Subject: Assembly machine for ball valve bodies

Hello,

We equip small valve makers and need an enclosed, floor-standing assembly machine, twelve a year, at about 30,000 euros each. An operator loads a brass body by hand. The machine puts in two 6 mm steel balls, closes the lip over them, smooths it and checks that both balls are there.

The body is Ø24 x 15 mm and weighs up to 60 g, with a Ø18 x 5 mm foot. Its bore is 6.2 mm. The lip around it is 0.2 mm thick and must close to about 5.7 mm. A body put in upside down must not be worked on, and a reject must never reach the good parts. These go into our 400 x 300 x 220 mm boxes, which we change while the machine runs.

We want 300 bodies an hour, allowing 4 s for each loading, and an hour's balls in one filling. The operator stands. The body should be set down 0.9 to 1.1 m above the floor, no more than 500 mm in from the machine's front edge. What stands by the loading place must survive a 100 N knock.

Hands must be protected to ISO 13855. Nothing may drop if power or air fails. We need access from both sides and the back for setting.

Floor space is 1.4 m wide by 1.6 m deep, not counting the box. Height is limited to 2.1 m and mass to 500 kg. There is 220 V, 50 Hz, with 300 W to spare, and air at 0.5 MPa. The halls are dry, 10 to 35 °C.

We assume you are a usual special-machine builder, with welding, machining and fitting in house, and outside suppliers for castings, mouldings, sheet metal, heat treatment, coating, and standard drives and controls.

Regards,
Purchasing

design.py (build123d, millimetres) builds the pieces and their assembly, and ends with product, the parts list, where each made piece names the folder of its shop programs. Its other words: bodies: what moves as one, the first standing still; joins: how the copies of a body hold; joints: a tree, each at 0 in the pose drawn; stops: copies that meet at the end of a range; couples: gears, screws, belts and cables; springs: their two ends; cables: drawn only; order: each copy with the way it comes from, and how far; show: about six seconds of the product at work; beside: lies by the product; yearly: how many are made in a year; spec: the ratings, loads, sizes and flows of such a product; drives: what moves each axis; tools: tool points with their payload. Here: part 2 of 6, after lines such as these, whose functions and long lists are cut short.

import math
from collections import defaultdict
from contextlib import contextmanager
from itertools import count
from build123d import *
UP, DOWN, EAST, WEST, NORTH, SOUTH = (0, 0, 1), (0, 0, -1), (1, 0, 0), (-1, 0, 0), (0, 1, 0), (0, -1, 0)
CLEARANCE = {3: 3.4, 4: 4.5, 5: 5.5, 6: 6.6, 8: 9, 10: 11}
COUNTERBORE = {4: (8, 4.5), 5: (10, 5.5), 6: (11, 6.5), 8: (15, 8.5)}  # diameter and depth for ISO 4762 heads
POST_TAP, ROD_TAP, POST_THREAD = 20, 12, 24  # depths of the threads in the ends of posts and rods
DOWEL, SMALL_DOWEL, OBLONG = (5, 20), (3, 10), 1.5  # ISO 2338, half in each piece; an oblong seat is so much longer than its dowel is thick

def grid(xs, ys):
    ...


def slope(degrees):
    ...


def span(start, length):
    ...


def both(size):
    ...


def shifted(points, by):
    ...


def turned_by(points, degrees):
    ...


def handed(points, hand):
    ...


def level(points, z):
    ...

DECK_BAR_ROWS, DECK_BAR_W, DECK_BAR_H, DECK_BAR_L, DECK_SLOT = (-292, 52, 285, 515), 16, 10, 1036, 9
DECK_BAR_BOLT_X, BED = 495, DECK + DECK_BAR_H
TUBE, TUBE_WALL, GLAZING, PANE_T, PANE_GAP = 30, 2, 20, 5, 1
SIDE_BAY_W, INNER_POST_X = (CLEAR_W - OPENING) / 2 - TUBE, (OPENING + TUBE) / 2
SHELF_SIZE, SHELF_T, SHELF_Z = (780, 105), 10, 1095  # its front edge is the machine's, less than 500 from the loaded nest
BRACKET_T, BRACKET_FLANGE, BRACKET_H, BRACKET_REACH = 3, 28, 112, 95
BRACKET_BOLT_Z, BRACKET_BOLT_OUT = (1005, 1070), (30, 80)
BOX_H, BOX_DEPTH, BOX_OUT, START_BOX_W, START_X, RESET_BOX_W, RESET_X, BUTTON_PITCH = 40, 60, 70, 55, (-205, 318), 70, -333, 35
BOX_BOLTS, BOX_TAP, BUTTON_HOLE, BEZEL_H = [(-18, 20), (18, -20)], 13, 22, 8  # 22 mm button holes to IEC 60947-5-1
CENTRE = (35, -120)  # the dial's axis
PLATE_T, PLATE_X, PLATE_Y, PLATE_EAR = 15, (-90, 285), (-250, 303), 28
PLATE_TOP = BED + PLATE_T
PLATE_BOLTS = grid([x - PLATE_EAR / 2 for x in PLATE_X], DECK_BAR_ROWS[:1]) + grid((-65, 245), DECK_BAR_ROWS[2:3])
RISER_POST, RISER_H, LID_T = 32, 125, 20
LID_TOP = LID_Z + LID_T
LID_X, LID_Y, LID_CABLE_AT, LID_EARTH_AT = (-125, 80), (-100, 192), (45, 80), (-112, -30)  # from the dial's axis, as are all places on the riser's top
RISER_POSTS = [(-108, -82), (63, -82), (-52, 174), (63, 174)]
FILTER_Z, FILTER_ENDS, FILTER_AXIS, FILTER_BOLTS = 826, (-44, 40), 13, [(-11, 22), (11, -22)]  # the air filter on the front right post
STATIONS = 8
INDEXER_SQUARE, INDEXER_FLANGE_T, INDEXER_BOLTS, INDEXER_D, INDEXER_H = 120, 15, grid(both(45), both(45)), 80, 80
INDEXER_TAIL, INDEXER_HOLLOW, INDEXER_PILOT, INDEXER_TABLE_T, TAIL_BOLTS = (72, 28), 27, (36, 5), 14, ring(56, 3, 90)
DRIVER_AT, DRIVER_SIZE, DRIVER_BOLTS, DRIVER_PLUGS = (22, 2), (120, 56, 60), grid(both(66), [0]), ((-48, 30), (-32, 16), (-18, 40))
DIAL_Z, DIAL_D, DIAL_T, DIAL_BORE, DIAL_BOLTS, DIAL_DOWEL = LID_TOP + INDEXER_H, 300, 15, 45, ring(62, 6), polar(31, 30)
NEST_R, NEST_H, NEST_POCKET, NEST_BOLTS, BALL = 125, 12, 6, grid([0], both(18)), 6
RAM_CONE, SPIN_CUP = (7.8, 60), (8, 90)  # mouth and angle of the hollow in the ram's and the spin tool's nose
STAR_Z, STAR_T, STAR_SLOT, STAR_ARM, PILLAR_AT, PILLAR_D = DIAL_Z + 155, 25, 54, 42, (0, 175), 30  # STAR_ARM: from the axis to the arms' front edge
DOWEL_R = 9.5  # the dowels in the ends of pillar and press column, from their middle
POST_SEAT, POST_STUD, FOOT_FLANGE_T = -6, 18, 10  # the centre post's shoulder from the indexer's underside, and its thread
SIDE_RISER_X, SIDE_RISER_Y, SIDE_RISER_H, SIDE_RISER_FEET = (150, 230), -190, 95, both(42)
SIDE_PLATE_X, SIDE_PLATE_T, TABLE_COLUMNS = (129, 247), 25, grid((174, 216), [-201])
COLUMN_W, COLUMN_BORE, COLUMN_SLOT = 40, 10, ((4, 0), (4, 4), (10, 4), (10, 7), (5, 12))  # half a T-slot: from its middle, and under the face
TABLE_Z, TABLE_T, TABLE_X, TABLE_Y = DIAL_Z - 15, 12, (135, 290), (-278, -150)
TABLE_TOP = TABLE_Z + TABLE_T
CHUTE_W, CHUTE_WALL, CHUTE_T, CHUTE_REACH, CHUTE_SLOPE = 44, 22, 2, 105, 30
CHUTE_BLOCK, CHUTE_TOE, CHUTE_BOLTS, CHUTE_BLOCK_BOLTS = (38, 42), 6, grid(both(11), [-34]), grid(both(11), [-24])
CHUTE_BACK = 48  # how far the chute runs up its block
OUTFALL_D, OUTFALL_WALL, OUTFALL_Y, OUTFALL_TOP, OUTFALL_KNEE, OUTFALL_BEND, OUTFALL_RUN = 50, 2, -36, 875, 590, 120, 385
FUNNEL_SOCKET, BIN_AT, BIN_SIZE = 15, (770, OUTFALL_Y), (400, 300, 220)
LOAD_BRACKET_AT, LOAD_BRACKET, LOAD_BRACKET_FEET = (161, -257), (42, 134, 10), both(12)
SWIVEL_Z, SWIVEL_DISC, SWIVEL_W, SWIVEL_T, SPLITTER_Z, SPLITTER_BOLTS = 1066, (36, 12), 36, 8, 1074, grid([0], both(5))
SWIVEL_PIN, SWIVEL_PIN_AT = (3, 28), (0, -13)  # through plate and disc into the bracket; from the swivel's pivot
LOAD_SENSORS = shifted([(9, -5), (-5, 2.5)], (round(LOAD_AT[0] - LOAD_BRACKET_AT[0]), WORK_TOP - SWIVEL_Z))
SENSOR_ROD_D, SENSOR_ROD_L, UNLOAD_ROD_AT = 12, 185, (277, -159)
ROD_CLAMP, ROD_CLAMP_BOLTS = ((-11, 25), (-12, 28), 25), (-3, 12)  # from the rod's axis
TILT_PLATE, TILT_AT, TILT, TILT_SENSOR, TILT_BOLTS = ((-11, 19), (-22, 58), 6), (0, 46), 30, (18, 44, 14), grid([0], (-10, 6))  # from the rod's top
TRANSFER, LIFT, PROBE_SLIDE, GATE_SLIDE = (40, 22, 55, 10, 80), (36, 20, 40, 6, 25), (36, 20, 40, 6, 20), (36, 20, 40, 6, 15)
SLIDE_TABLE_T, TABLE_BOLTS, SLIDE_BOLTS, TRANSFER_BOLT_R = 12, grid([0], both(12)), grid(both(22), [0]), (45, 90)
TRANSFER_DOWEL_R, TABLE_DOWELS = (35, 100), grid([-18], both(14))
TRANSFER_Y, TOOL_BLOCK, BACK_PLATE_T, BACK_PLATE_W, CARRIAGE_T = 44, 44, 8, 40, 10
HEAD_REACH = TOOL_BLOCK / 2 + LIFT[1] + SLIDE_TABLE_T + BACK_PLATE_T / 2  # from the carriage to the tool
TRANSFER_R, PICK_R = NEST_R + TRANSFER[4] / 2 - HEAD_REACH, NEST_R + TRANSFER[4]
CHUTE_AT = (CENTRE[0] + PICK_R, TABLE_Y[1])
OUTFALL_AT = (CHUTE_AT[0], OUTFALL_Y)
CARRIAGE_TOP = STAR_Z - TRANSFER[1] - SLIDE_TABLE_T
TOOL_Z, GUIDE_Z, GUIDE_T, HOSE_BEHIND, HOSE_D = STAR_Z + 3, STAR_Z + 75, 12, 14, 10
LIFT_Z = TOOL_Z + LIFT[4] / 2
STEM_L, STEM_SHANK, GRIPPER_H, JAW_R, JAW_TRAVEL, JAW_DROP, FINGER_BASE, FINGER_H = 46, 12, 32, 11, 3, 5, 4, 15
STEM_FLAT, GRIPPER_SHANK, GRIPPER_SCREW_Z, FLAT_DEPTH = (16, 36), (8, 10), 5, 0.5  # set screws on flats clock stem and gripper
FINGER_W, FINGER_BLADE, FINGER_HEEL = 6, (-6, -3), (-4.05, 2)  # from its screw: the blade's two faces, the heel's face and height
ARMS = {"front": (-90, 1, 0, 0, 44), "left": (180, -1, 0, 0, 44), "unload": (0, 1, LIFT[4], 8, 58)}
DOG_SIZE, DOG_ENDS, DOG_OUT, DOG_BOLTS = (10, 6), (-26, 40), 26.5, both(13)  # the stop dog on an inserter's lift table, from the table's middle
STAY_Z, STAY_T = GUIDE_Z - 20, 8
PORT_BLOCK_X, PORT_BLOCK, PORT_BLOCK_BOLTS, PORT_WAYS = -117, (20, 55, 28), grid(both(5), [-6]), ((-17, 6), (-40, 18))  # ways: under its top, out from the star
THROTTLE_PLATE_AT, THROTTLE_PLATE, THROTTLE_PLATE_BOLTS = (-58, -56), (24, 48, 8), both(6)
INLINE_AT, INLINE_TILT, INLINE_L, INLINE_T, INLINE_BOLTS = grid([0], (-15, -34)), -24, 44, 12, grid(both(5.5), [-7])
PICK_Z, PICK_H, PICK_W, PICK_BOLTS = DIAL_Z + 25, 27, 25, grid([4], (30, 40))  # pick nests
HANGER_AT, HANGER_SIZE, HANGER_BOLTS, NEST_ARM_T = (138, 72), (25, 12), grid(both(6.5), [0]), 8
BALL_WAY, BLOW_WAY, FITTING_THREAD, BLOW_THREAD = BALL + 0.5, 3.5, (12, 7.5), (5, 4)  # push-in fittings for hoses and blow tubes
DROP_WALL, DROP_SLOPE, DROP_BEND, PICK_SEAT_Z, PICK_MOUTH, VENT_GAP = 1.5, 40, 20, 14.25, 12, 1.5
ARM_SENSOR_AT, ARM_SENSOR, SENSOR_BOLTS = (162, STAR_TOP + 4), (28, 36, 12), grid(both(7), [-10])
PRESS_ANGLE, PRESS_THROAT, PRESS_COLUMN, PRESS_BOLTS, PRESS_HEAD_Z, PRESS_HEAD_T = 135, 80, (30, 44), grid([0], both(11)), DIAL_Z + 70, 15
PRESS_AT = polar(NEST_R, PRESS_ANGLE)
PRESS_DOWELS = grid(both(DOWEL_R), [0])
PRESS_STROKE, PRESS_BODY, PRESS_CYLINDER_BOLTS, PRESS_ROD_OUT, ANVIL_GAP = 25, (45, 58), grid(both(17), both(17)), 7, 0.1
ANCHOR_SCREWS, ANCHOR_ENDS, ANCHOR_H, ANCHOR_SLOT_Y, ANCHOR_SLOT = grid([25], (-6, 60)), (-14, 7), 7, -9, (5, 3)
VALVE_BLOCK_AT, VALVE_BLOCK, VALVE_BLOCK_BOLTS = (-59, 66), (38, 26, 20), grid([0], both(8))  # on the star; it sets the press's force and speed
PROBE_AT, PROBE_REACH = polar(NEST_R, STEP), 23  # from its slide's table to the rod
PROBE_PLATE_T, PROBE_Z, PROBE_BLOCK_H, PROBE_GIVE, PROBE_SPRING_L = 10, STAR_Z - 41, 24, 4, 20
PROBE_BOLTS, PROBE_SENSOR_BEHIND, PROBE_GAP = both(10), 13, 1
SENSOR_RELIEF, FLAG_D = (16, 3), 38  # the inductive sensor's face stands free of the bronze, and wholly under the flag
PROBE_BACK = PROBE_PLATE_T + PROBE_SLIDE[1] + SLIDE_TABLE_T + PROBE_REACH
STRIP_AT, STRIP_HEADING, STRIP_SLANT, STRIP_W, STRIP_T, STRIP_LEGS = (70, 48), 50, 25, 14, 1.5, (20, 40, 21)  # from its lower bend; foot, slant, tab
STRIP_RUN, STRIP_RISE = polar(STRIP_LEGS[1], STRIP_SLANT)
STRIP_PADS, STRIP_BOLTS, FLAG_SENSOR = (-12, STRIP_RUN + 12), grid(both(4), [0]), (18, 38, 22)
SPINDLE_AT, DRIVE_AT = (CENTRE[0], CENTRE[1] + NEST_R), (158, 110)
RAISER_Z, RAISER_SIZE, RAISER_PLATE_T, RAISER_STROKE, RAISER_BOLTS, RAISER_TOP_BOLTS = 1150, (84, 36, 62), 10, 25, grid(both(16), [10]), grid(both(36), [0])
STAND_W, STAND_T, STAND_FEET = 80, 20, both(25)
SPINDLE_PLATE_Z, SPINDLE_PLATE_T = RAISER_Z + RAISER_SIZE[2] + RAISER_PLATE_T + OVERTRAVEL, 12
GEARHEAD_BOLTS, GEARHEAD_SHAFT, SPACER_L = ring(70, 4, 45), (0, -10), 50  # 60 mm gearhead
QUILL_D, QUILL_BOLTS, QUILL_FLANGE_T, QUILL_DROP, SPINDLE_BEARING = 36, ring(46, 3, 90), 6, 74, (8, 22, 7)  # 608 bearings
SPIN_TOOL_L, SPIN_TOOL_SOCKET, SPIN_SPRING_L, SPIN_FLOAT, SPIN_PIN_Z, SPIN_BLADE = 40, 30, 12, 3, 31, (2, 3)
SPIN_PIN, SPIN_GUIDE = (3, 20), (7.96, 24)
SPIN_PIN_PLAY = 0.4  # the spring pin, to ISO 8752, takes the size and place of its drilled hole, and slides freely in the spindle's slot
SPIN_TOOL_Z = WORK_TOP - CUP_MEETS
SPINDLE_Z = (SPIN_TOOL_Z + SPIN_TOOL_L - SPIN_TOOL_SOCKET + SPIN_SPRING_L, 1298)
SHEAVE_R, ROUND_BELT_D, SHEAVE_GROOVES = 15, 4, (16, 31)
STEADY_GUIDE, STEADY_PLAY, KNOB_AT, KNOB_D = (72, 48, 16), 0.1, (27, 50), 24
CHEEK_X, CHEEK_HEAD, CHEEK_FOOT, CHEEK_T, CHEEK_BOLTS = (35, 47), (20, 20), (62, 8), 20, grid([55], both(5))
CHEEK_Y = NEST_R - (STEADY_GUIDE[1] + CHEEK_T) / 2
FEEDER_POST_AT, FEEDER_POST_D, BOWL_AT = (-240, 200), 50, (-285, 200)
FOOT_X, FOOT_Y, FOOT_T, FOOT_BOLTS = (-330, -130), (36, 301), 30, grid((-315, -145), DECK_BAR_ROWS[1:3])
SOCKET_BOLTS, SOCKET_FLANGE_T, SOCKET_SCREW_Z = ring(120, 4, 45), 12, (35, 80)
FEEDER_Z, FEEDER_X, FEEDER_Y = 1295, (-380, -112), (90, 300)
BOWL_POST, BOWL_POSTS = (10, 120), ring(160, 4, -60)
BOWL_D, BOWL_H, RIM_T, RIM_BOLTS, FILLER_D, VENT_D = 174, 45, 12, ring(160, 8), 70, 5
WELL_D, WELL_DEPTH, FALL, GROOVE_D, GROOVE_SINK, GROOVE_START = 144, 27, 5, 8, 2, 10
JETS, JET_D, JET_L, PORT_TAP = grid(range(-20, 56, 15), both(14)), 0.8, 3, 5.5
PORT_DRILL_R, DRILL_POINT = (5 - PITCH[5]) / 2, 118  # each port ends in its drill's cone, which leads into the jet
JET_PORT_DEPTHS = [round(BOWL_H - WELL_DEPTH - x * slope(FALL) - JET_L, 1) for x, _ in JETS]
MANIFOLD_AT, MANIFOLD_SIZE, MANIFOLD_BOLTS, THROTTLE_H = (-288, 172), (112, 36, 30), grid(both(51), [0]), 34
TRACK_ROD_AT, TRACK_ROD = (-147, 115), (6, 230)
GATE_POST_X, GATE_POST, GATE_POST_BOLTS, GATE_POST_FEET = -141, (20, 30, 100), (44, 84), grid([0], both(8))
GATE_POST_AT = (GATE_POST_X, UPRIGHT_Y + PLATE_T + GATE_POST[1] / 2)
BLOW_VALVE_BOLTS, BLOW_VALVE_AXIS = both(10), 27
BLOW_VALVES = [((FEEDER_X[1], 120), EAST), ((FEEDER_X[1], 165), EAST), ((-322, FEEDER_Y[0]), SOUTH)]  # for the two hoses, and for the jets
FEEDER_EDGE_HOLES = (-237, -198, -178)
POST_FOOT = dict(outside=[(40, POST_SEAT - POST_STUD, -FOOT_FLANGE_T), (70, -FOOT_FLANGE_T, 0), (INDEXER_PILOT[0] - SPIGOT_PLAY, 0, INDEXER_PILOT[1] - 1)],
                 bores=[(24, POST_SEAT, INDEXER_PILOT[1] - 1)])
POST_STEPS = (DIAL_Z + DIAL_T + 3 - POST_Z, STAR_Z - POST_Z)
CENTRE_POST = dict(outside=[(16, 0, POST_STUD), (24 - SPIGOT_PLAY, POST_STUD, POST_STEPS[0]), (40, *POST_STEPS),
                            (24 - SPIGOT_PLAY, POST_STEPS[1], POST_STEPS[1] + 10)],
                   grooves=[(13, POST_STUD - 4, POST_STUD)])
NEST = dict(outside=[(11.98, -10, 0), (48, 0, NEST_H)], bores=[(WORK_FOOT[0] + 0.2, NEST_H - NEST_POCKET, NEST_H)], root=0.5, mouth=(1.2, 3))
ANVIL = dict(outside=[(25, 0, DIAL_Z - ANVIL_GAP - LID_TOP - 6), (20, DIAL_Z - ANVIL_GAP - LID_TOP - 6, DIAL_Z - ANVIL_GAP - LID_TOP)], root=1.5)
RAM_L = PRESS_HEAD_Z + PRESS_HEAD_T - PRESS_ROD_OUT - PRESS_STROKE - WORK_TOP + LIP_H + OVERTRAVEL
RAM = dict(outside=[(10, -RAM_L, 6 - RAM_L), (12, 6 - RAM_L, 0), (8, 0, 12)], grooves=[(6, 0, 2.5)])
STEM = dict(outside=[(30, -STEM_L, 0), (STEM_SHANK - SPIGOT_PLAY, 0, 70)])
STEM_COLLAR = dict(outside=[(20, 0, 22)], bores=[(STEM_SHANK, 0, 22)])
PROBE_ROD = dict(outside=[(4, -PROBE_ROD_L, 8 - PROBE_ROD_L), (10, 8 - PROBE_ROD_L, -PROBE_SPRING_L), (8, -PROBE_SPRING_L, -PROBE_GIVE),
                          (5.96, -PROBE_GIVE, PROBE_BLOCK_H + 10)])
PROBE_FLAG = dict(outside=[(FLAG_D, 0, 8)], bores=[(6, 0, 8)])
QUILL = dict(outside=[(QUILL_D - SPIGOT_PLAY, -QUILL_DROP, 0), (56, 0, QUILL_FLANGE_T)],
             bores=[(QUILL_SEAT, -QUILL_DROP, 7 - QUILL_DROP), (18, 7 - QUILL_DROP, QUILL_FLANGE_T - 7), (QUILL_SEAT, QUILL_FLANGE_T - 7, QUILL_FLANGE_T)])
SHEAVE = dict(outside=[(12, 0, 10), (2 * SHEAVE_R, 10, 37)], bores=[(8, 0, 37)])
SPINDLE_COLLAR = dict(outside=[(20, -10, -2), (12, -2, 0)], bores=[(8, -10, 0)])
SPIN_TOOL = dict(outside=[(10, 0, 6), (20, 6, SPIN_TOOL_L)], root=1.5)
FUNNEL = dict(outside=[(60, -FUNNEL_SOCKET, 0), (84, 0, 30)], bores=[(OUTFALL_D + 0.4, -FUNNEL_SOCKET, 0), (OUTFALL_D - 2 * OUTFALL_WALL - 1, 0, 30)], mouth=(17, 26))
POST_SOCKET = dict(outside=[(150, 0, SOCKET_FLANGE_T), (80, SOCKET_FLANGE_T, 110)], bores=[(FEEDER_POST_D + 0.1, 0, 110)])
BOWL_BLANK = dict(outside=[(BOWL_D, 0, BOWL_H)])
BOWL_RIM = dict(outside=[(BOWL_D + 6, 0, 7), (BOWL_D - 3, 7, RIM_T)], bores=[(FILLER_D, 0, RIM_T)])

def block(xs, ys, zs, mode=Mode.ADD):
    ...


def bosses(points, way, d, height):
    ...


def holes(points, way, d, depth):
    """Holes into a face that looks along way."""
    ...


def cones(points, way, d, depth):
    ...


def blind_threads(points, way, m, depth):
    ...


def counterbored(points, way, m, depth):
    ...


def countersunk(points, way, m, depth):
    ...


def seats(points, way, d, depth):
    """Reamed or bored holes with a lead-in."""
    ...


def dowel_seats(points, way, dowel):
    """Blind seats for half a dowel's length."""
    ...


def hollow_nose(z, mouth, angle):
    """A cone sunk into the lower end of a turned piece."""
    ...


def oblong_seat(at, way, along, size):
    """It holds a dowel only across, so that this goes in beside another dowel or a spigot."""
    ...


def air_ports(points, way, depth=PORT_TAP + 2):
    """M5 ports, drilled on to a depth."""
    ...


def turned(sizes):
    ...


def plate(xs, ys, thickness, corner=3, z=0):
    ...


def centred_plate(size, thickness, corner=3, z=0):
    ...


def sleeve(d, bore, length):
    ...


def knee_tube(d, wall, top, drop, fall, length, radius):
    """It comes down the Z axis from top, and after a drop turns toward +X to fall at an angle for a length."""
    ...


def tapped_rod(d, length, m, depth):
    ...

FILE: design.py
def shelf_screws():
    return grid(both(INNER_POST_X), [-out for out in BRACKET_BOLT_OUT])


def box_screws():
    return [p for x in (*START_X, RESET_X) for p in shifted(BOX_BOLTS, (x, -BOX_OUT))]


def make_shelf():
    with BuildPart() as shelf:
        plate(both(SHELF_SIZE[0] / 2), (-SHELF_SIZE[1], -3), SHELF_T, 4)
        holes(level(shelf_screws(), SHELF_T), UP, CLEARANCE[5], SHELF_T)
        holes(level(box_screws(), SHELF_T), UP, CLEARANCE[4], SHELF_T)
    return shelf.part


BRACKET_BEND, BRACKET_RELIEF, BRACKET_TIP = 2 * BRACKET_T, 10, 14
BRACKET_WEB = [(BRACKET_BEND, BRACKET_BEND), (BRACKET_REACH, BRACKET_BEND), (BRACKET_REACH, BRACKET_TIP),
               (BRACKET_TIP, BRACKET_H), (BRACKET_BEND, BRACKET_H)]


def shelf_bracket(hand):
    """A gusset in XY, X out from the post and Y down from the shelf, with both flanges folded toward hand * Z."""
    with BuildPart() as bracket:
        with BuildSketch():
            Polygon(*BRACKET_WEB, align=None)
        extrude(amount=BRACKET_T)
        for plane, length in ((Plane.YZ, BRACKET_REACH), (Plane.XZ, -BRACKET_H)):
            with BuildSketch(plane.offset(math.copysign(BRACKET_RELIEF, length))) as flange:
                Polygon((0, 0), (BRACKET_BEND, 0), (BRACKET_BEND, BRACKET_T), (BRACKET_T, BRACKET_T), (BRACKET_T, BRACKET_FLANGE), (0, BRACKET_FLANGE), align=None)
                with Locations((BRACKET_BEND / 2, BRACKET_BEND / 2)):
                    Rectangle(BRACKET_BEND, BRACKET_BEND)
                with Locations((BRACKET_BEND, BRACKET_BEND)):
                    Circle(BRACKET_T, mode=Mode.SUBTRACT)
                fillet(flange.vertices().sort_by_distance((0, 0))[0], BRACKET_BEND - 0.001)
            extrude(amount=length - math.copysign(BRACKET_RELIEF, length), dir=plane.z_dir)
        holes([(out, 0, TUBE / 2) for out in BRACKET_BOLT_OUT], SOUTH, CLEARANCE[5], BRACKET_T)
        holes([(0, SHELF_Z - z, TUBE / 2) for z in BRACKET_BOLT_Z], WEST, CLEARANCE[5], BRACKET_T)
        if hand < 0:
            mirror(about=Plane.XY, mode=Mode.REPLACE)
    return bracket.part


def make_right_shelf_bracket():
    return shelf_bracket(-1)


def make_left_shelf_bracket():
    return shelf_bracket(1)


# ---------------------------------------------------------------- risers
def stand_feet():
    return grid([DRIVE_AT[0] + dx for dx in STAND_FEET], [DRIVE_AT[1] + (RAISER_SIZE[1] + STAND_T) / 2])


def side_riser_feet():
    return grid(SIDE_RISER_X, [SIDE_RISER_Y + dy for dy in SIDE_RISER_FEET])


def make_base_plate():
    """Two ears reach forward to the first pair of deck bars."""
    (left, right), (front, rear), tip = PLATE_X, PLATE_Y, DECK_BAR_ROWS[0] - PLATE_EAR / 2
    with BuildPart() as base:
        with BuildSketch() as outline:
            Polygon((left - PLATE_EAR, tip), (left, tip), (left, front), (right - PLATE_EAR, front), (right - PLATE_EAR, tip), (right, tip), (right, rear), (left, rear),
                    (left, front + 3 * PLATE_EAR), (left - PLATE_EAR, front + PLATE_EAR), align=None)
            fillet(outline.vertices(), 5)
        extrude(amount=PLATE_T)
        holes(level(shifted(DRIVER_BOLTS, DRIVER_AT), PLATE_T), UP, 4, PLATE_T)
        holes(level(PLATE_BOLTS, PLATE_T), UP, CLEARANCE[8], PLATE_T)
        countersunk(level(shifted(RISER_POSTS, CENTRE) + stand_feet(), 0), DOWN, 8, PLATE_T)
        countersunk(level(side_riser_feet(), 0), DOWN, 6, PLATE_T)
        holes(level([OUTFALL_AT], PLATE_T), UP, OUTFALL_D + 0.6, PLATE_T)
        holes([(PLATE_X[1], OUTFALL_Y, PLATE_T / 2)], EAST, 6, PLATE_X[1] - OUTFALL_AT[0])
    return base.part


def make_riser_post():
    with BuildPart() as post:
        block(both(RISER_POST / 2), both(RISER_POST / 2), (0, RISER_H))
        blind_threads([(0, 0, RISER_H)], UP, 8, POST_TAP)
        blind_threads([(0, 0, 0)], DOWN, 8, POST_TAP)
    return post.part


def make_filter_post():
    with BuildPart() as post:
        add(make_riser_post())
        blind_threads([(x, -RISER_POST / 2, FILTER_Z + z - PLATE_TOP) for x, z in FILTER_BOLTS], SOUTH, 4, 11)
    return post.part


def press_feet(points=PRESS_BOLTS):
    return shifted(points, (PRESS_AT[0], PRESS_AT[1] + PRESS_THROAT))


PILLAR_DOWEL = (PILLAR_AT[0] + DOWEL_R, PILLAR_AT[1])


def make_riser_top():
    with BuildPart() as lid:
        plate(LID_X, LID_Y, LID_T)
        seats([(0, 0, LID_T)], UP, INDEXER_TAIL[0], LID_T)
        counterbored(level(RISER_POSTS, LID_T), UP, 8, LID_T)
        holes(level(INDEXER_BOLTS, LID_T), UP, 8, LID_T)
        first, second = press_feet(PRESS_DOWELS)
        seats(level([PILLAR_DOWEL, first], LID_T), UP, DOWEL[0], LID_T)
        oblong_seat((*second, LID_T), UP, EAST, DOWEL)
        holes(level([PRESS_AT, PILLAR_AT, *press_feet()], LID_T), UP, CLEARANCE[8], LID_T)
        holes(level([LID_CABLE_AT], LID_T), UP, 24, LID_T)
        holes(level([LID_EARTH_AT], LID_T), UP, 5, LID_T)
    return lid.part


def make_side_upright():
    with BuildPart() as upright:
        block(both(55), (0, SIDE_RISER_H), both(6))
        blind_threads([(x, SIDE_RISER_H, 0) for x in SIDE_RISER_FEET], NORTH, 6, 15)
        blind_threads([(x, 0, 0) for x in SIDE_RISER_FEET], SOUTH, 6, 15)
    return upright.part


def make_side_riser_plate():
    with BuildPart() as top:
        plate(SIDE_PLATE_X, (SIDE_RISER_Y - 58, SIDE_RISER_Y + 58), SIDE_PLATE_T, 2)
        holes(level(side_riser_feet(), SIDE_PLATE_T), UP, CLEARANCE[6], SIDE_PLATE_T)
        holes(level(TABLE_COLUMNS, SIDE_PLATE_T), UP, 8, SIDE_PLATE_T)
    return top.part


def column_outline():
    half = COLUMN_W / 2
    slot = [(half - depth, y) for y, depth in COLUMN_SLOT]
    side = [(half, 2 - half), *handed(slot, -1), *slot[::-1], (half, half - 2)]
    return [corner for k in range(4) for corner in turned_by(side, 90 * k)]


def make_table_column():
    """A length of 40 x 40 machine profile with four 8 mm slots."""
    with BuildPart() as column:
        with BuildSketch():
            Polygon(*column_outline(), align=None)
            Circle(COLUMN_BORE / 2, mode=Mode.SUBTRACT)
        extrude(amount=TABLE_Z - PLATE_TOP - SIDE_RISER_H - SIDE_PLATE_T)
    return column.part


def table_screws():
    return [UNLOAD_ROD_AT, *shifted(grid(LOAD_BRACKET_FEET, [0]), LOAD_BRACKET_AT), *shifted(CHUTE_BLOCK_BOLTS, CHUTE_AT)]


def make_unload_table():
    with BuildPart() as table:
        plate(TABLE_X, TABLE_Y, TABLE_T)
        holes(level(TABLE_COLUMNS, TABLE_T), UP, CLEARANCE[8], TABLE_T)
        holes(level(table_screws(), TABLE_T), UP, CLEARANCE[5], TABLE_T)
    return table.part


CHUTE_PLANE = Pos(0, 0, CHUTE_TOE) * Rot(-CHUTE_SLOPE, 0, 0)  # the block's top, from its low edge; it falls along +Y


def make_chute_block():
    width, length = CHUTE_BLOCK
    with BuildPart() as wedge:
        with BuildSketch(Plane.YZ):
            Polygon((-length, 0), (0, 0), (0, CHUTE_TOE), (-length, CHUTE_TOE + length * math.tan(math.radians(CHUTE_SLOPE))), align=None)
        extrude(amount=width / 2, both=True)
        blind_threads(level(CHUTE_BLOCK_BOLTS, 0), DOWN, 5, 10)
        with Locations(CHUTE_PLANE):
            blind_threads(level(CHUTE_BOLTS, 0), UP, 4, 10)
    return wedge.part


def make_chute():
    """A trough along Y; its screws lie uphill of where the work lands."""
    with BuildPart() as chute:
        with BuildSketch(Plane.XZ.offset(CHUTE_BACK)):
            RectangleRounded(CHUTE_W, 2 * CHUTE_WALL, 2 * CHUTE_T, align=(Align.CENTER, Align.MIN))
            with Locations((0, CHUTE_T)):
                RectangleRounded(CHUTE_W - 2 * CHUTE_T, 2 * CHUTE_WALL, CHUTE_T, align=(Align.CENTER, Align.MIN), mode=Mode.SUBTRACT)
            Rectangle(CHUTE_W, CHUTE_WALL, align=(Align.CENTER, Align.MIN), mode=Mode.INTERSECT)
        extrude(amount=-CHUTE_BACK - CHUTE_REACH)
        holes(level(CHUTE_BOLTS, CHUTE_T), UP, CLEARANCE[4], CHUTE_T)
    return chute.part


# Drop to the knee, slope, length on from the knee, radius of the bend.
OUTFALL = (OUTFALL_TOP - OUTFALL_KNEE, CHUTE_SLOPE, round(OUTFALL_RUN / math.cos(math.radians(CHUTE_SLOPE))), OUTFALL_BEND)


def make_outfall_tube():
    return knee_tube(OUTFALL_D, OUTFALL_WALL, 0, *OUTFALL)


def make_funnel():
    with BuildPart() as funnel:
        turned(FUNNEL)
        holes([(FUNNEL["outside"][0][0] / 2, 0, -FUNNEL_SOCKET / 2)], EAST, 4, 10)
    return funnel.part


def make_load_sensor_bracket():
    width, height, thickness = LOAD_BRACKET
    with BuildPart() as bracket:
        with BuildSketch() as outline:
            Polygon((-width / 2, 0), (width / 2, 0), (width / 2, height - 16), (width / 2 - 10, height), (-width / 2, height), align=None)
            fillet(outline.vertices(), 2)
        extrude(amount=thickness / 2, both=True)
        holes([(0, SWIVEL_Z - TABLE_TOP, thickness / 2)], UP, 5, thickness)
        holes([(SWIVEL_PIN_AT[0], SWIVEL_Z + SWIVEL_PIN_AT[1] - TABLE_TOP, thickness / 2)], UP, SWIVEL_PIN[0], thickness)
        blind_threads([(x, 0, 0) for x in LOAD_BRACKET_FEET], SOUTH, 5, 12)
        blind_threads([(width / 2, SPLITTER_Z + y - TABLE_TOP, 0) for _, y in SPLITTER_BOLTS], EAST, 4, 10)
    return bracket.part


def make_swivel_disc():
    d, thickness = SWIVEL_DISC
    with BuildPart() as disc:
        turned(dict(outside=[(d, 0, thickness)], bores=[(CLEARANCE[5], 0, thickness)]))
        holes([(*SWIVEL_PIN_AT, thickness)], UP, SWIVEL_PIN[0], thickness)
    return disc.part


def make_swivel_plate():
    """It hangs on its thumb screw, and is swung until the two sensors in its toe meet the body at the right heights.
    Then the pin's hole is drilled through plate, disc and bracket together."""
    half, (_, low), (toe, high) = SWIVEL_W / 2, *LOAD_SENSORS
    with BuildPart() as swivel:
        with BuildSketch() as outline:
            Polygon((half, low - 9), (half, 11), (-half, 11), (-half, high + 8), (toe - 8, high + 8), (toe - 8, low - 9), align=None)
            fillet(outline.vertices().filter_by(lambda v: v.Y < 0), 6.5)
            fillet(outline.vertices().group_by(Axis.Y)[-1], 13)
        extrude(amount=SWIVEL_T)
        holes([(0, 0, SWIVEL_T)], UP, CLEARANCE[5], SWIVEL_T)
        holes([(*SWIVEL_PIN_AT, SWIVEL_T)], UP, SWIVEL_PIN[0], SWIVEL_T)
        holes(level(LOAD_SENSORS, SWIVEL_T), UP, 8, SWIVEL_T)  # M8 x 1
    return swivel.part


def make_sensor_rod():
    with BuildPart() as rod:
        turned(dict(outside=[(SENSOR_ROD_D, 0, SENSOR_ROD_L)]))
        blind_threads([(0, 0, 0)], DOWN, 5, ROD_TAP)
    return rod.part


def make_rod_clamp():
    xs, ys, height = ROD_CLAMP
    with BuildPart() as clamp:
        plate(xs, ys, height, 2, -height)
        seats([(0, 0, 0)], UP, SENSOR_ROD_D + 0.1, height)
        holes([(xs[1], 0, -height / 2)], EAST, 6, xs[1])
        blind_threads([(x, ys[1], -height / 2) for x in ROD_CLAMP_BOLTS], NORTH, 4, 12)
    return clamp.part


def make_tilt_plate():
    xs, ys, thickness = TILT_PLATE
    with BuildPart() as upright:
        plate(xs, ys, thickness, 4)
        holes([(x, -ROD_CLAMP[2] / 2, thickness) for x in ROD_CLAMP_BOLTS], UP, CLEARANCE[4], thickness)
        holes(level(shifted(turned_by(TILT_BOLTS, TILT), TILT_AT), thickness), UP, 3, thickness)
    return upright.part


# ---------------------------------------------------------------- centre post and dial
def make_post_foot():
    with BuildPart() as foot:
        turned(POST_FOOT)
        holes([(0, 0, POST_SEAT)], UP, 16, POST_STUD)
        holes(level(TAIL_BOLTS, 0), UP, CLEARANCE[5], FOOT_FLANGE_T)
    return foot.part


def make_centre_post():
    with BuildPart() as post:
        turned(CENTRE_POST)
        blind_threads([(0, 0, CENTRE_POST["outside"][-1][2])], UP, 10, POST_THREAD)
        holes([(20, 0, sum(POST_STEPS) / 2)], EAST, 8, 40)  # for the bar that tightens it
    return post.part


def make_dial():
    with BuildPart() as dial:
        bosses([(0, 0, 0)], UP, DIAL_D, DIAL_T)
        seats([(0, 0, DIAL_T)], UP, DIAL_BORE, DIAL_T)
        counterbored(level(DIAL_BOLTS, DIAL_T), UP, 6, DIAL_T)
        seats(level([DIAL_DOWEL], DIAL_T), UP, 5, DIAL_T)
        with PolarLocations(NEST_R, STATIONS):
            seats([(0, 0, DIAL_T)], UP, 12, DIAL_T)
            holes(level(NEST_BOLTS, DIAL_T), UP, 4, DIAL_T)
    return dial.part


def make_nest():
    with BuildPart() as nest:
        turned(NEST)
        counterbored(level(NEST_BOLTS, NEST_H), UP, 4, NEST_H)
    return nest.part


# ---------------------------------------------------------------- star and arms
def transfer_screws(angle, hand, radii=TRANSFER_BOLT_R):
    return turned_by(grid(radii, [hand * TRANSFER_Y]), angle)


def hanger_screws(angle, hand):
    return turned_by(handed(shifted(HANGER_BOLTS, HANGER_AT), hand), angle)


PROBE_SCREWS = shifted(grid([PROBE_PLATE_T / 2 - PROBE_BACK], PROBE_BOLTS), PROBE_AT)
THROTTLE_PLATE_SCREWS = shifted(grid(THROTTLE_PLATE_BOLTS, [0]), THROTTLE_PLATE_AT)
CHEEK_SCREWS = shifted(CHEEK_BOLTS + turned_by(CHEEK_BOLTS, 180), (0, CHEEK_Y))
STRIP_SCREWS = [shifted(STRIP_BOLTS, (x, 0)) for x in STRIP_PADS]


def make_star_plate():
    """A cross, fixed above the dial; each head travels in the slot of one arm."""
    left = [(-80, 80), (-156, 80), (-156, 0), (-132, 0), (-132, -STAR_ARM), (-104, -STAR_ARM)]
    front = [(-30, -88), (0, -88), (0, -156), (80, -156), (80, -118), (66, -100)]
    right = [(66, -STAR_ARM), (178, -STAR_ARM), (178, 0), (108, 0), (108, 66), (66, 66)]
    rear = [(66, 110), (25, 150), (25, 192), (-25, 192), (-25, 150), (-80, 110)]
    with BuildPart() as star:
        with BuildSketch() as outline:
            Polygon(*left, *front, *right, *rear, align=None)
            fillet(outline.vertices(), 6.5)
            for angle, *_, start in ARMS.values():
                with PolarLocations(start + 100, 1, angle):
                    RectangleRounded(200, STAR_SLOT, 6.5, mode=Mode.SUBTRACT)
        extrude(amount=STAR_T)
        seats([(0, 0, 0)], DOWN, 24, 11)
        holes([(0, 0, STAR_T)], UP, CLEARANCE[10], STAR_T)
        holes([(0, NEST_R, STAR_T)], UP, 28, STAR_T)  # the spindle passes here
        counterbored(level([PILLAR_AT], STAR_T), UP, 8, STAR_T)
        dowel_seats(level([PILLAR_DOWEL], 0), DOWN, DOWEL)
        for angle, hand, _, let_down, _ in ARMS.values():
            dowel_seats(level(transfer_screws(angle, hand, TRANSFER_DOWEL_R), 0), DOWN, SMALL_DOWEL)
            holes(level(transfer_screws(angle, hand) + ([] if let_down else hanger_screws(angle, hand)), STAR_T), UP, CLEARANCE[4], STAR_T)
        holes(level(PROBE_SCREWS + THROTTLE_PLATE_SCREWS, STAR_T), UP, CLEARANCE[4], STAR_T)
        blind_threads(level(CHEEK_SCREWS + shifted(VALVE_BLOCK_BOLTS, VALVE_BLOCK_AT), STAR_T), UP, 4, 12)
        blind_threads(level(shifted(turned_by(STRIP_SCREWS[0], STRIP_HEADING), STRIP_AT), STAR_T), UP, 3, 9)
        blind_threads([(x, -STAR_ARM, z - STAR_Z) for x, z in shifted(SENSOR_BOLTS, ARM_SENSOR_AT)], SOUTH, 3, 9)
        blind_threads([(x, -STAR_ARM, z) for x, z in shifted(PORT_BLOCK_BOLTS, (PORT_BLOCK_X, STAR_T))], SOUTH, 4, 9)
    return star.part


def make_star_pillar():
    length = STAR_Z - LID_TOP
    with BuildPart() as pillar:
        add(tapped_rod(PILLAR_D, length, 8, POST_TAP))
        dowel_seats([(DOWEL_R, 0, length)], UP, DOWEL)
        dowel_seats([(DOWEL_R, 0, 0)], DOWN, DOWEL)
    return pillar.part


CARRIAGE_X, DROP_SCREW_L = (-25, 8), 6


def make_carriage_plate():
    """Turned over, it serves an arm of the other hand."""
    with BuildPart() as carriage:
        plate(CARRIAGE_X, (-BACK_PLATE_W / 2, TRANSFER_Y + TRANSFER[0] / 2), CARRIAGE_T, 1)
        holes(level(TABLE_BOLTS + shifted(TABLE_BOLTS, (0, TRANSFER_Y)), 0), DOWN, CLEARANCE[4], CARRIAGE_T)
        seats(level(shifted(TABLE_DOWELS, (0, TRANSFER_Y)), 0), DOWN, SMALL_DOWEL[0], CARRIAGE_T)
        holes([(-HOSE_BEHIND, 0, 0)], DOWN, HOSE_D + 0.2, CARRIAGE_T)
        holes([(CARRIAGE_X[0], 0, CARRIAGE_T / 2)], WEST, 4, -CARRIAGE_X[0] - HOSE_BEHIND)
    return carriage.part

def back_plate(height):
    """Stands along X on the carriage; the lift slide is on its +Z face."""
    block((0, height), both(BACK_PLATE_W / 2), both(BACK_PLATE_T / 2))
    counterbored(level(shifted(SLIDE_BOLTS, (LIFT_Z - CARRIAGE_TOP, 0)), -BACK_PLATE_T / 2), DOWN, 4, BACK_PLATE_T)
    blind_threads([(0, y, 0) for _, y in TABLE_BOLTS], WEST, 4, 12)


def make_back_plate():
    height = GUIDE_Z - CARRIAGE_TOP
    with BuildPart() as back:
        back_plate(height)
        holes(level(shifted(TABLE_BOLTS, (STAY_Z + STAY_T / 2 - CARRIAGE_TOP, 0)), BACK_PLATE_T / 2), UP, CLEARANCE[4], BACK_PLATE_T)
        blind_threads([(height, y, 0) for _, y in TABLE_BOLTS], EAST, 4, 12)
    return back.part


def make_short_back_plate():
    with BuildPart() as back:
        back_plate(LIFT_Z + slide_length(LIFT) / 2 - CARRIAGE_TOP)
    return back.part


def make_tube_stay():
    with BuildPart() as stay:
        plate((-38, -BACK_PLATE_T / 2), both(BACK_PLATE_W / 2 - 2), STAY_T, 1)
        holes([(-HOSE_BEHIND, 0, STAY_T)], UP, HOSE_D + 0.5, STAY_T)
        blind_threads([(-BACK_PLATE_T / 2, y, STAY_T / 2) for _, y in TABLE_BOLTS], EAST, 4, 10)
    return stay.part


def make_stop_dog():
    width, thickness = DOG_SIZE
    with BuildPart() as dog:
        block(DOG_ENDS, both(width / 2), both(thickness / 2))
        countersunk([(x, 0, thickness / 2) for x in DOG_BOLTS], UP, 3, thickness)
    return dog.part


STOP_SCREW_AT = (BACK_PLATE_T / 2 + DOG_OUT, (LIFT[0] + DOG_SIZE[1]) / 2)


def make_hose_guide():
    with BuildPart() as guide:
        plate((-30, 42), both(STAR_SLOT / 2), GUIDE_T, 2)
        holes(level(grid(STOP_SCREW_AT[:1], both(STOP_SCREW_AT[1])), GUIDE_T), UP, 5, GUIDE_T)
        counterbored(level(TABLE_BOLTS, GUIDE_T), UP, 4, GUIDE_T)
        holes([(-HOSE_BEHIND, 0, GUIDE_T)], UP, FITTING_THREAD[0], GUIDE_T)  # M12 x 1.5: the hose's fitting from above, the drop tube from below
    return guide.part


DROP_TOP, DROP_REACH = GUIDE_Z + GUIDE_T - FITTING_THREAD[1], HEAD_REACH + HOSE_BEHIND
DROP = (round(DROP_TOP - PICK_Z - PICK_SEAT_Z - DROP_REACH * slope(DROP_SLOPE), 1), DROP_SLOPE,
        round(DROP_REACH / math.cos(math.radians(DROP_SLOPE)) - PICK_MOUTH - VENT_GAP, 1), DROP_BEND)


def make_drop_tube():
    """It ends short of the pick nest, so that the air behind the ball escapes there."""
    return knee_tube(HOSE_D, DROP_WALL, 0, *DROP)


TOOL_BLOCK_SINK = 20


def make_tool_block():
    """Screwed to the lift table along Z; the stem runs through it along X."""
    half = TOOL_BLOCK / 2
    with BuildPart() as tool:
        centred_plate((TOOL_BLOCK, TOOL_BLOCK), TOOL_BLOCK, 2, -half)
        seats([(-half, 0, 0)], WEST, STEM_SHANK, TOOL_BLOCK)
        holes(level(TABLE_BOLTS, half), UP, CLEARANCE[4], TOOL_BLOCK)
        holes(level(TABLE_BOLTS, half), UP, COUNTERBORE[4][0], TOOL_BLOCK_SINK)
        holes([(0, 0, half)], UP, 6, half)
        blind_threads([(x, -half, z) for x, z in [*grid([12], both(9)), (0, 0)]], SOUTH, 4, 6)
    return tool.part


def make_stem():
    with BuildPart() as stem:
        turned(STEM)
        block((STEM_SHANK / 2 - FLAT_DEPTH, STEM_SHANK), both(STEM_SHANK), STEM_FLAT, Mode.SUBTRACT)
        seats([(0, 0, -STEM_L)], DOWN, GRIPPER_SHANK[0], GRIPPER_SHANK[1] + 2)
        holes([(STEM["outside"][0][0] / 2, 0, GRIPPER_SCREW_Z - STEM_L)], EAST, 4, STEM["outside"][0][0] / 2)
    return stem.part


def make_stem_collar():
    """It rests on the tool block, and keeps an inserter's stem at the height to which it was set."""
    d, _, length = STEM_COLLAR["outside"][0]
    with BuildPart() as collar:
        turned(STEM_COLLAR)
        holes([(d / 2, 0, length / 2)], EAST, 4, d / 2)
    return collar.part


def make_stem_spacer():
    """It lets the unloader's stem down."""
    return sleeve(20, 14, ARMS["unload"][3])


def make_finger():
    """Blade inward it takes a ball; turned round, the body. The heel lies against the jaw and keeps it from turning."""
    (outer, inner), (heel, rise) = FINGER_BLADE, FINGER_HEEL
    with BuildPart() as finger:
        with BuildSketch(Plane.XZ):
            Polygon((4, 0), (heel, 0), (heel, rise), (outer, rise), (outer, -FINGER_H), (inner, -FINGER_H), (inner, -FINGER_BASE), (4, -FINGER_BASE), align=None)
        extrude(amount=FINGER_W / 2, both=True)
        holes([(0, 0, 0)], UP, CLEARANCE[3], FINGER_BASE)
    return finger.part


def make_port_block():
    """Two drilled ways lead from the fixed tubes at its front to the left lift's moving tubes underneath."""
    width, height, depth = PORT_BLOCK
    with BuildPart() as ports:
        block(both(width / 2), (-height, 0), (0, depth))
        holes(level(PORT_BLOCK_BOLTS, depth), UP, CLEARANCE[4], depth)
        for at, way, reach in port_block_ways():
            air_ports([at], way, reach)
    return ports.part


def port_block_ways():
    _, height, depth = PORT_BLOCK
    return [port for y, z in PORT_WAYS for port in (((0, y, depth), UP, depth - z + 2.5), ((0, -height, z), SOUTH, height + y))]


def inline_screws():
    return [p for at in INLINE_AT for p in shifted(turned_by(INLINE_BOLTS, INLINE_TILT), at)]


def make_throttle_plate():
    width, height, thickness = THROTTLE_PLATE
    with BuildPart() as hanger:
        block(both(width / 2), (-height, 0), both(thickness / 2))
        blind_threads([(x, 0, 0) for x in THROTTLE_PLATE_BOLTS], NORTH, 4, 11.5)
        holes(level(inline_screws(), thickness / 2), UP, 3, thickness)
    return hanger.part


HANGER_Z = PICK_Z + PICK_H + NEST_ARM_T


def make_nest_hanger():
    with BuildPart() as hanger:
        block(*[both(size / 2) for size in HANGER_SIZE], (0, STAR_Z - HANGER_Z))
        blind_threads(level(HANGER_BOLTS, STAR_Z - HANGER_Z), UP, 4, 12)
        blind_threads(level(HANGER_BOLTS, 0), DOWN, 4, 12)
    return hanger.part


def make_nest_arm():
    """From the hanger's foot to the pick nest, drawn about the seated ball; turned over, it serves an arm of the other hand."""
    x, y = HANGER_AT[0] - PICK_R, HANGER_AT[1]
    with BuildPart() as arm:
        with BuildSketch() as outline:
            Polygon((x - 15, y + 8), (x - 15, y - 8), (x, y - 8), (-5, 23), (12, 23), (12, 47), (x + 15, y + 8), align=None)
            fillet(outline.vertices(), 4)
        extrude(amount=NEST_ARM_T)
        holes(level(shifted(HANGER_BOLTS, (x, y)) + PICK_BOLTS, NEST_ARM_T), UP, CLEARANCE[4], NEST_ARM_T)
    return arm.part


PICK_END, PICK_FUNNEL = 46, 9.5  # the nest's ends from the seat, and the mouth of its bore
PICK_SLOT = (FINGER_W + 0.6, 40, 12.5)  # the fingers' slot: width, length, height of its floor
PICK_BORE = Pos(0, 0, PICK_SEAT_Z) * Rot(0, DROP_SLOPE - 90, 0)  # at the seated ball's centre, with Z back up the bore


def make_pick_nest():
    """The ball comes down a sloping bore whose flat end meets it square on, and settles against that end.
    It is blown only while the head is down: the open fingers close the slot's ends, and the pin between them its top."""
    width, length, floor = PICK_SLOT
    with BuildPart() as nest:
        block(both(PICK_W / 2), both(PICK_END), (0, PICK_H))
        with Locations(PICK_BORE):
            block(both(PICK_W), both(100), span(PICK_MOUTH, PICK_W), Mode.SUBTRACT)
            holes([(0, 0, PICK_MOUTH)], UP, BALL_WAY, PICK_MOUTH + BALL / 2)
            cones([(0, 0, PICK_MOUTH)], UP, PICK_FUNNEL, (PICK_FUNNEL - BALL_WAY) / 2)
        with BuildSketch(Plane.XY.offset(floor)):
            SlotOverall(length, width, rotation=90)
        extrude(amount=PICK_H, mode=Mode.SUBTRACT)
        blind_threads(level(PICK_BOLTS + handed(PICK_BOLTS, -1), PICK_H), UP, 4, 10)
    return nest.part


# ---------------------------------------------------------------- press, probe and spindle
def make_anvil():
    with BuildPart() as anvil:
        turned(ANVIL)
        blind_threads([(0, 0, 0)], DOWN, 8, POST_TAP)
    return anvil.part


def make_press_column():
    height = PRESS_HEAD_Z - LID_TOP
    with BuildPart() as column:
        block(both(PRESS_COLUMN[0] / 2), both(PRESS_COLUMN[1] / 2), (0, height))
        blind_threads(level(PRESS_BOLTS, height), UP, 8, POST_TAP)
        blind_threads(level(PRESS_BOLTS, 0), DOWN, 8, POST_TAP)
        dowel_seats(level(PRESS_DOWELS, height), UP, DOWEL)
        dowel_seats(level(PRESS_DOWELS, 0), DOWN, DOWEL)
    return column.part


def make_press_head():
    with BuildPart() as head:
        plate(both(25), (-PRESS_BODY[0] / 2, PRESS_THROAT + PRESS_COLUMN[1] / 2), PRESS_HEAD_T)
        holes([(0, 0, PRESS_HEAD_T)], UP, 20, PRESS_HEAD_T)
        holes(level(PRESS_CYLINDER_BOLTS, PRESS_HEAD_T), UP, 5, PRESS_HEAD_T)
        holes(level(shifted(PRESS_BOLTS, (0, PRESS_THROAT)), PRESS_HEAD_T), UP, CLEARANCE[8], PRESS_HEAD_T)
        first, second = shifted(PRESS_DOWELS, (0, PRESS_THROAT))
        seats([(*first, PRESS_HEAD_T)], UP, DOWEL[0], PRESS_HEAD_T)
        oblong_seat((*second, 0), DOWN, EAST, DOWEL)
        blind_threads(level(ANCHOR_SCREWS, PRESS_HEAD_T / 2), EAST, 4, 11)
    return head.part


def make_ram():
    """Its cone closes the lip from 6.2 to 5.7 inside, with about 270 N; then its nose lands in the body's groove."""
    with BuildPart() as ram:
        turned(RAM)
        hollow_nose(-RAM_L, *RAM_CONE)
        holes([(6, 0, -6)], EAST, 4, 12)  # for the bar that tightens it
    return ram.part


def make_probe_plate():
    """Hangs along X under the star."""
    with BuildPart() as hanger:
        block((-38, STAR_Z - PROBE_Z), both(PROBE_SLIDE[0] / 2), (0, PROBE_PLATE_T))
        holes(level(SLIDE_BOLTS, PROBE_PLATE_T), UP, CLEARANCE[4], PROBE_PLATE_T)
        blind_threads([(STAR_Z - PROBE_Z, y, PROBE_PLATE_T / 2) for y in PROBE_BOLTS], EAST, 4, 12)
    return hanger.part


def make_brass_strip():
    """It slants up from the star, and holds the black sensor over the probe's flag."""
    foot, _, tab = STRIP_LEGS
    bends = [(0, 0), (STRIP_RUN, STRIP_RISE)]
    upper = shifted(bends, (-STRIP_T * slope(STRIP_SLANT / 2), STRIP_T))
    with BuildPart() as strip:
        with BuildSketch(Plane.XZ) as side:
            Polygon((-foot, 0), *bends, (STRIP_RUN + tab, STRIP_RISE), (STRIP_RUN + tab, STRIP_RISE + STRIP_T), *upper[::-1], (-foot, STRIP_T), align=None)
            for corner, radius in zip(bends + upper, (2, 1, 1, 2)):
                fillet(side.vertices().sort_by_distance(corner)[0], radius * STRIP_T)
        extrude(amount=STRIP_W / 2, both=True)
        holes(level(sum(STRIP_SCREWS, []), STRIP_RISE + STRIP_T), UP, CLEARANCE[3], STRIP_RISE + STRIP_T)
    return strip.part


PROBE_NOSE = 12


def make_probe_block():
    with BuildPart() as guide:
        plate((-PROBE_REACH, PROBE_NOSE), both(PROBE_SLIDE[0] / 2), PROBE_BLOCK_H, 1)
        seats([(0, 0, PROBE_BLOCK_H)], UP, 6, PROBE_BLOCK_H)
        holes([(-PROBE_SENSOR_BEHIND, 0, PROBE_BLOCK_H)], UP, 8, PROBE_BLOCK_H)
        holes([(-PROBE_SENSOR_BEHIND, 0, PROBE_BLOCK_H)], UP, *SENSOR_RELIEF)
        holes([(PROBE_NOSE, y, PROBE_BLOCK_H / 2) for _, y in TABLE_BOLTS], EAST, CLEARANCE[4], 40)
    return guide.part


def make_probe_rod():
    with BuildPart() as rod:
        turned(PROBE_ROD)
    return rod.part


def make_probe_flag():
    with BuildPart() as flag:
        turned(PROBE_FLAG)
        holes([(FLAG_D / 2, 0, 4)], EAST, 4, FLAG_D / 2)
    return flag.part


PROBE_SPRING = dict(wire=0.6, outer=9.8, active_coils=5, free_length=27)  # 2.3 to 3.6 N


def make_probe_spring():
    return sleeve(PROBE_SPRING["outer"], PROBE_SPRING["outer"] - 2 * PROBE_SPRING["wire"], PROBE_SPRING_L)


STAND_H = RAISER_Z + RAISER_SIZE[2] - 4 - PLATE_TOP


def make_spindle_stand():
    with BuildPart() as stand:
        block(both(STAND_W / 2), both(STAND_T / 2), (0, STAND_H))
        blind_threads([(x, 0, 0) for x in STAND_FEET], DOWN, 8, POST_TAP)
        holes([(x, -STAND_T / 2, RAISER_Z + z - PLATE_TOP) for x, z in RAISER_BOLTS], SOUTH, 6, STAND_T)
    return stand.part


QUILL_AT = (SPINDLE_AT[0] - DRIVE_AT[0], SPINDLE_AT[1] - DRIVE_AT[1])
BELT_RUN = (QUILL_AT[0] - GEARHEAD_SHAFT[0], QUILL_AT[1] - GEARHEAD_SHAFT[1])


def make_spindle_plate():
    x, y = QUILL_AT
    with BuildPart() as carrier:
        with BuildSketch() as outline:
            Polygon((46, 34), (-46, 34), (x - 32, y + 14), (x - 32, y - 32), (x + 16, y - 32), (46, -34), align=None)
            fillet(outline.vertices(), 8)
        extrude(amount=SPINDLE_PLATE_T)
        seats([(x, y, SPINDLE_PLATE_T)], UP, QUILL_D, SPINDLE_PLATE_T)
        holes(level(shifted(QUILL_BOLTS, QUILL_AT), SPINDLE_PLATE_T), UP, 4, SPINDLE_PLATE_T)
        holes(level(GEARHEAD_BOLTS, SPINDLE_PLATE_T), UP, CLEARANCE[4], SPINDLE_PLATE_T)
        holes(level(RAISER_TOP_BOLTS, SPINDLE_PLATE_T), UP, CLEARANCE[5], SPINDLE_PLATE_T)
    return carrier.part


def make_steady_cheek():
    """Stands along Y; the knob's hole is wide, so that the guide can settle on the quill before it is clamped."""
    (inner, outer), (nose, head), (toe, foot) = CHEEK_X, CHEEK_HEAD, CHEEK_FOOT
    low, high = (KNOB_AT[1] + dy for dy in both(head / 2))
    with BuildPart() as cheek:
        with BuildSketch() as outline:
            Polygon((inner, 0), (toe, 0), (toe, foot), (outer, foot), (outer, high), (nose, high), (nose, low), (inner, low), align=None)
            fillet(outline.vertices().filter_by(lambda v: v.Y > 0 and v.X < toe), 4.4)
        extrude(amount=CHEEK_T / 2, both=True)
        holes([(*KNOB_AT, CHEEK_T / 2)], UP, CLEARANCE[6], CHEEK_T)
        holes([(x, foot, z) for x, z in CHEEK_BOLTS], NORTH, CLEARANCE[4], foot)
    return cheek.part


def make_steady_guide():
    _, depth, height = STEADY_GUIDE
    with BuildPart() as guide:
        centred_plate(STEADY_GUIDE, height, 3, -height / 2)
        seats([(0, 0, height / 2)], UP, QUILL_D + STEADY_PLAY, height)
        blind_threads([(x, -depth / 2, 0) for x in both(KNOB_AT[0])], SOUTH, 5, 12)
    return guide.part


def make_motor_spacer():
    return sleeve(10, 5, SPACER_L)


def make_quill():
    with BuildPart() as quill:
        turned(QUILL)
        holes(level(QUILL_BOLTS, QUILL_FLANGE_T), UP, CLEARANCE[4], QUILL_FLANGE_T)
    return quill.part


QUILL_TOP = SPINDLE_PLATE_Z + SPINDLE_PLATE_T + QUILL_FLANGE_T
QUILL_BOTTOM = QUILL_TOP - QUILL_FLANGE_T - QUILL_DROP
SHEAVE_SCREW_Z, FLAT_L = sum(SHEAVE_GROOVES) / 2, 8
SPINDLE_FLATS = (QUILL_BOTTOM - 6, QUILL_TOP + SHEAVE_SCREW_Z)  # for the collar's and the sheave's set screws
SPIN_SLOT = (SPIN_TOOL_Z + SPIN_PIN_Z + SPIN_FLOAT / 2 - SPINDLE_Z[0], SPIN_PIN[0] + SPIN_FLOAT, SPIN_PIN[0] + SPIN_PIN_PLAY)  # middle, length, width


def make_spindle():
    (guide, guide_l), (middle, length, width) = SPIN_GUIDE, SPIN_SLOT
    with BuildPart() as spindle:
        bosses([(0, 0, 0)], UP, guide, guide_l)
        bosses([(0, 0, guide_l)], UP, SPINDLE_BEARING[0], SPINDLE_Z[1] - SPINDLE_Z[0] - guide_l)
        for z in SPINDLE_FLATS:
            block(both(4), (FLAT_DEPTH - 4, -4), [z - SPINDLE_Z[0] + dz for dz in both(FLAT_L / 2)], Mode.SUBTRACT)
        with BuildSketch(Plane.XZ):
            with Locations((0, middle)):
                SlotOverall(length, width, rotation=90)
        extrude(amount=guide, both=True, mode=Mode.SUBTRACT)
    return spindle.part


def make_sheave():
    with BuildPart() as sheave:
        turned(SHEAVE)
        with Locations(*[(0, 0, z) for z in SHEAVE_GROOVES]):
            Torus(SHEAVE_R, ROUND_BELT_D / 2, mode=Mode.SUBTRACT)
        holes([(0, -SHEAVE_R, SHEAVE_SCREW_Z)], SOUTH, 4, SHEAVE_R)
    return sheave.part


def make_spindle_collar():
    with BuildPart() as collar:
        turned(SPINDLE_COLLAR)
        holes([(0, -10, -6)], SOUTH, 4, 10)
    return collar.part


def make_spin_tool():
    (blade, height), d = SPIN_BLADE, SPIN_TOOL["outside"][1][0]
    with BuildPart() as tool:
        turned(SPIN_TOOL)
        hollow_nose(0, *SPIN_CUP)
        for side in (-1, 1):
            block(both(d), (side * blade / 2, side * d), (0, height), Mode.SUBTRACT)
        seats([(0, 0, SPIN_TOOL_L)], UP, SPINDLE_BEARING[0], SPIN_TOOL_SOCKET)
        holes([(0, -d / 2, SPIN_PIN_Z)], SOUTH, SPIN_PIN[0], d)
    return tool.part


SPIN_SPRING = dict(wire=1, outer=7, active_coils=5, free_length=14)  # 19 N at rest, 38 N at work


def make_spin_spring():
    return sleeve(SPIN_SPRING["outer"], SPIN_SPRING["outer"] - 2 * SPIN_SPRING["wire"], SPIN_SPRING_L)


# ---------------------------------------------------------------- feeder
def make_feeder_foot():
    with BuildPart() as foot:
        block(FOOT_X, FOOT_Y, (0, FOOT_T))
        holes(level(FOOT_BOLTS, FOOT_T), UP, CLEARANCE[8], FOOT_T)
        blind_threads(level(shifted(SOCKET_BOLTS, FEEDER_POST_AT), FOOT_T), UP, 8, 16)
    return foot.part


def make_post_socket():
    with BuildPart() as socket:
        turned(POST_SOCKET)
        holes(level(SOCKET_BOLTS, SOCKET_FLANGE_T), UP, CLEARANCE[8], SOCKET_FLANGE_T)
        holes([(0, 40, z) for z in SOCKET_SCREW_Z], NORTH, 8, POST_TAP)
    return socket.part


def make_feeder_post():
    return sleeve(FEEDER_POST_D, FEEDER_POST_D - 16, FEEDER_Z - BED - FOOT_T)


def blow_valve_screws(at, way):
    return [(at[0] - way[1] * side, at[1] + way[0] * side, PLATE_T / 2) for side in BLOW_VALVE_BOLTS]


def make_feeder_plate():
    with BuildPart() as top:
        plate(FEEDER_X, FEEDER_Y, PLATE_T)
        holes(level(shifted(SOCKET_BOLTS, FEEDER_POST_AT), PLATE_T), UP, 8, PLATE_T)
        countersunk(level(shifted(BOWL_POSTS, BOWL_AT), 0), DOWN, 5, PLATE_T)
        holes(level(shifted(MANIFOLD_BOLTS, MANIFOLD_AT), PLATE_T), UP, 4, PLATE_T)
        holes(level(shifted(GATE_POST_FEET, GATE_POST_AT), PLATE_T), UP, CLEARANCE[6], PLATE_T)
        holes(level([TRACK_ROD_AT], PLATE_T), UP, CLEARANCE[4], PLATE_T)
        for at, way in BLOW_VALVES:
            blind_threads(blow_valve_screws(at, way), way, 4, 12)
        blind_threads([(x, FEEDER_Y[0], PLATE_T / 2) for x in FEEDER_EDGE_HOLES], SOUTH, 4, 10)
    return top.part


WELL = Pos(0, 0, BOWL_H) * Rot(0, FALL, 0)  # at the middle of the rim, square to the floor


def make_bowl():
    """The groove takes the balls in single file."""
    with BuildPart() as bowl:
        turned(BOWL_BLANK)
        with BuildSketch(Plane(WELL).offset(-WELL_DEPTH)):
            Circle(WELL_D / 2)
        extrude(amount=BOWL_H, mode=Mode.SUBTRACT)
        with Locations(WELL):
            holes([(BOWL_D, 0, -WELL_DEPTH - GROOVE_SINK)], EAST, GROOVE_D, BOWL_D - GROOVE_START)
        for at, depth in zip(level(JETS, 0), JET_PORT_DEPTHS):
            air_ports([at], DOWN, depth)
            with Locations(Pos(*at) * Pos(0, 0, depth)):
                Cone(PORT_DRILL_R, 0, PORT_DRILL_R / slope(DRILL_POINT / 2), align=(Align.CENTER, Align.CENTER, Align.MIN), mode=Mode.SUBTRACT)
        holes(level(JETS, 0), DOWN, JET_D, BOWL_H)
        counterbored(level(BOWL_POSTS, BOWL_H), UP, 5, BOWL_H)
        blind_threads(level(RIM_BOLTS, BOWL_H), UP, 4, 10)
    return bowl.part


def make_bowl_post():
    return tapped_rod(*BOWL_POST, 5, ROD_TAP)


def make_bowl_rim():
    """It covers the bowl but for the hole through which that is filled."""
    with BuildPart() as rim:
        turned(BOWL_RIM)
        holes(level(RIM_BOLTS, RIM_T), UP, CLEARANCE[4], RIM_T)
    return rim.part


def make_track_rod():
    return tapped_rod(*TRACK_ROD, 4, ROD_TAP)


def make_gate_post():
    width, depth, height = GATE_POST
    with BuildPart() as post:
        block(both(width / 2), both(depth / 2), (0, height))
        blind_threads(level(GATE_POST_FEET, 0), DOWN, 6, 14)
        blind_threads([(0, -depth / 2, z) for z in GATE_POST_BOLTS], SOUTH, 6, 14)
    return post.part
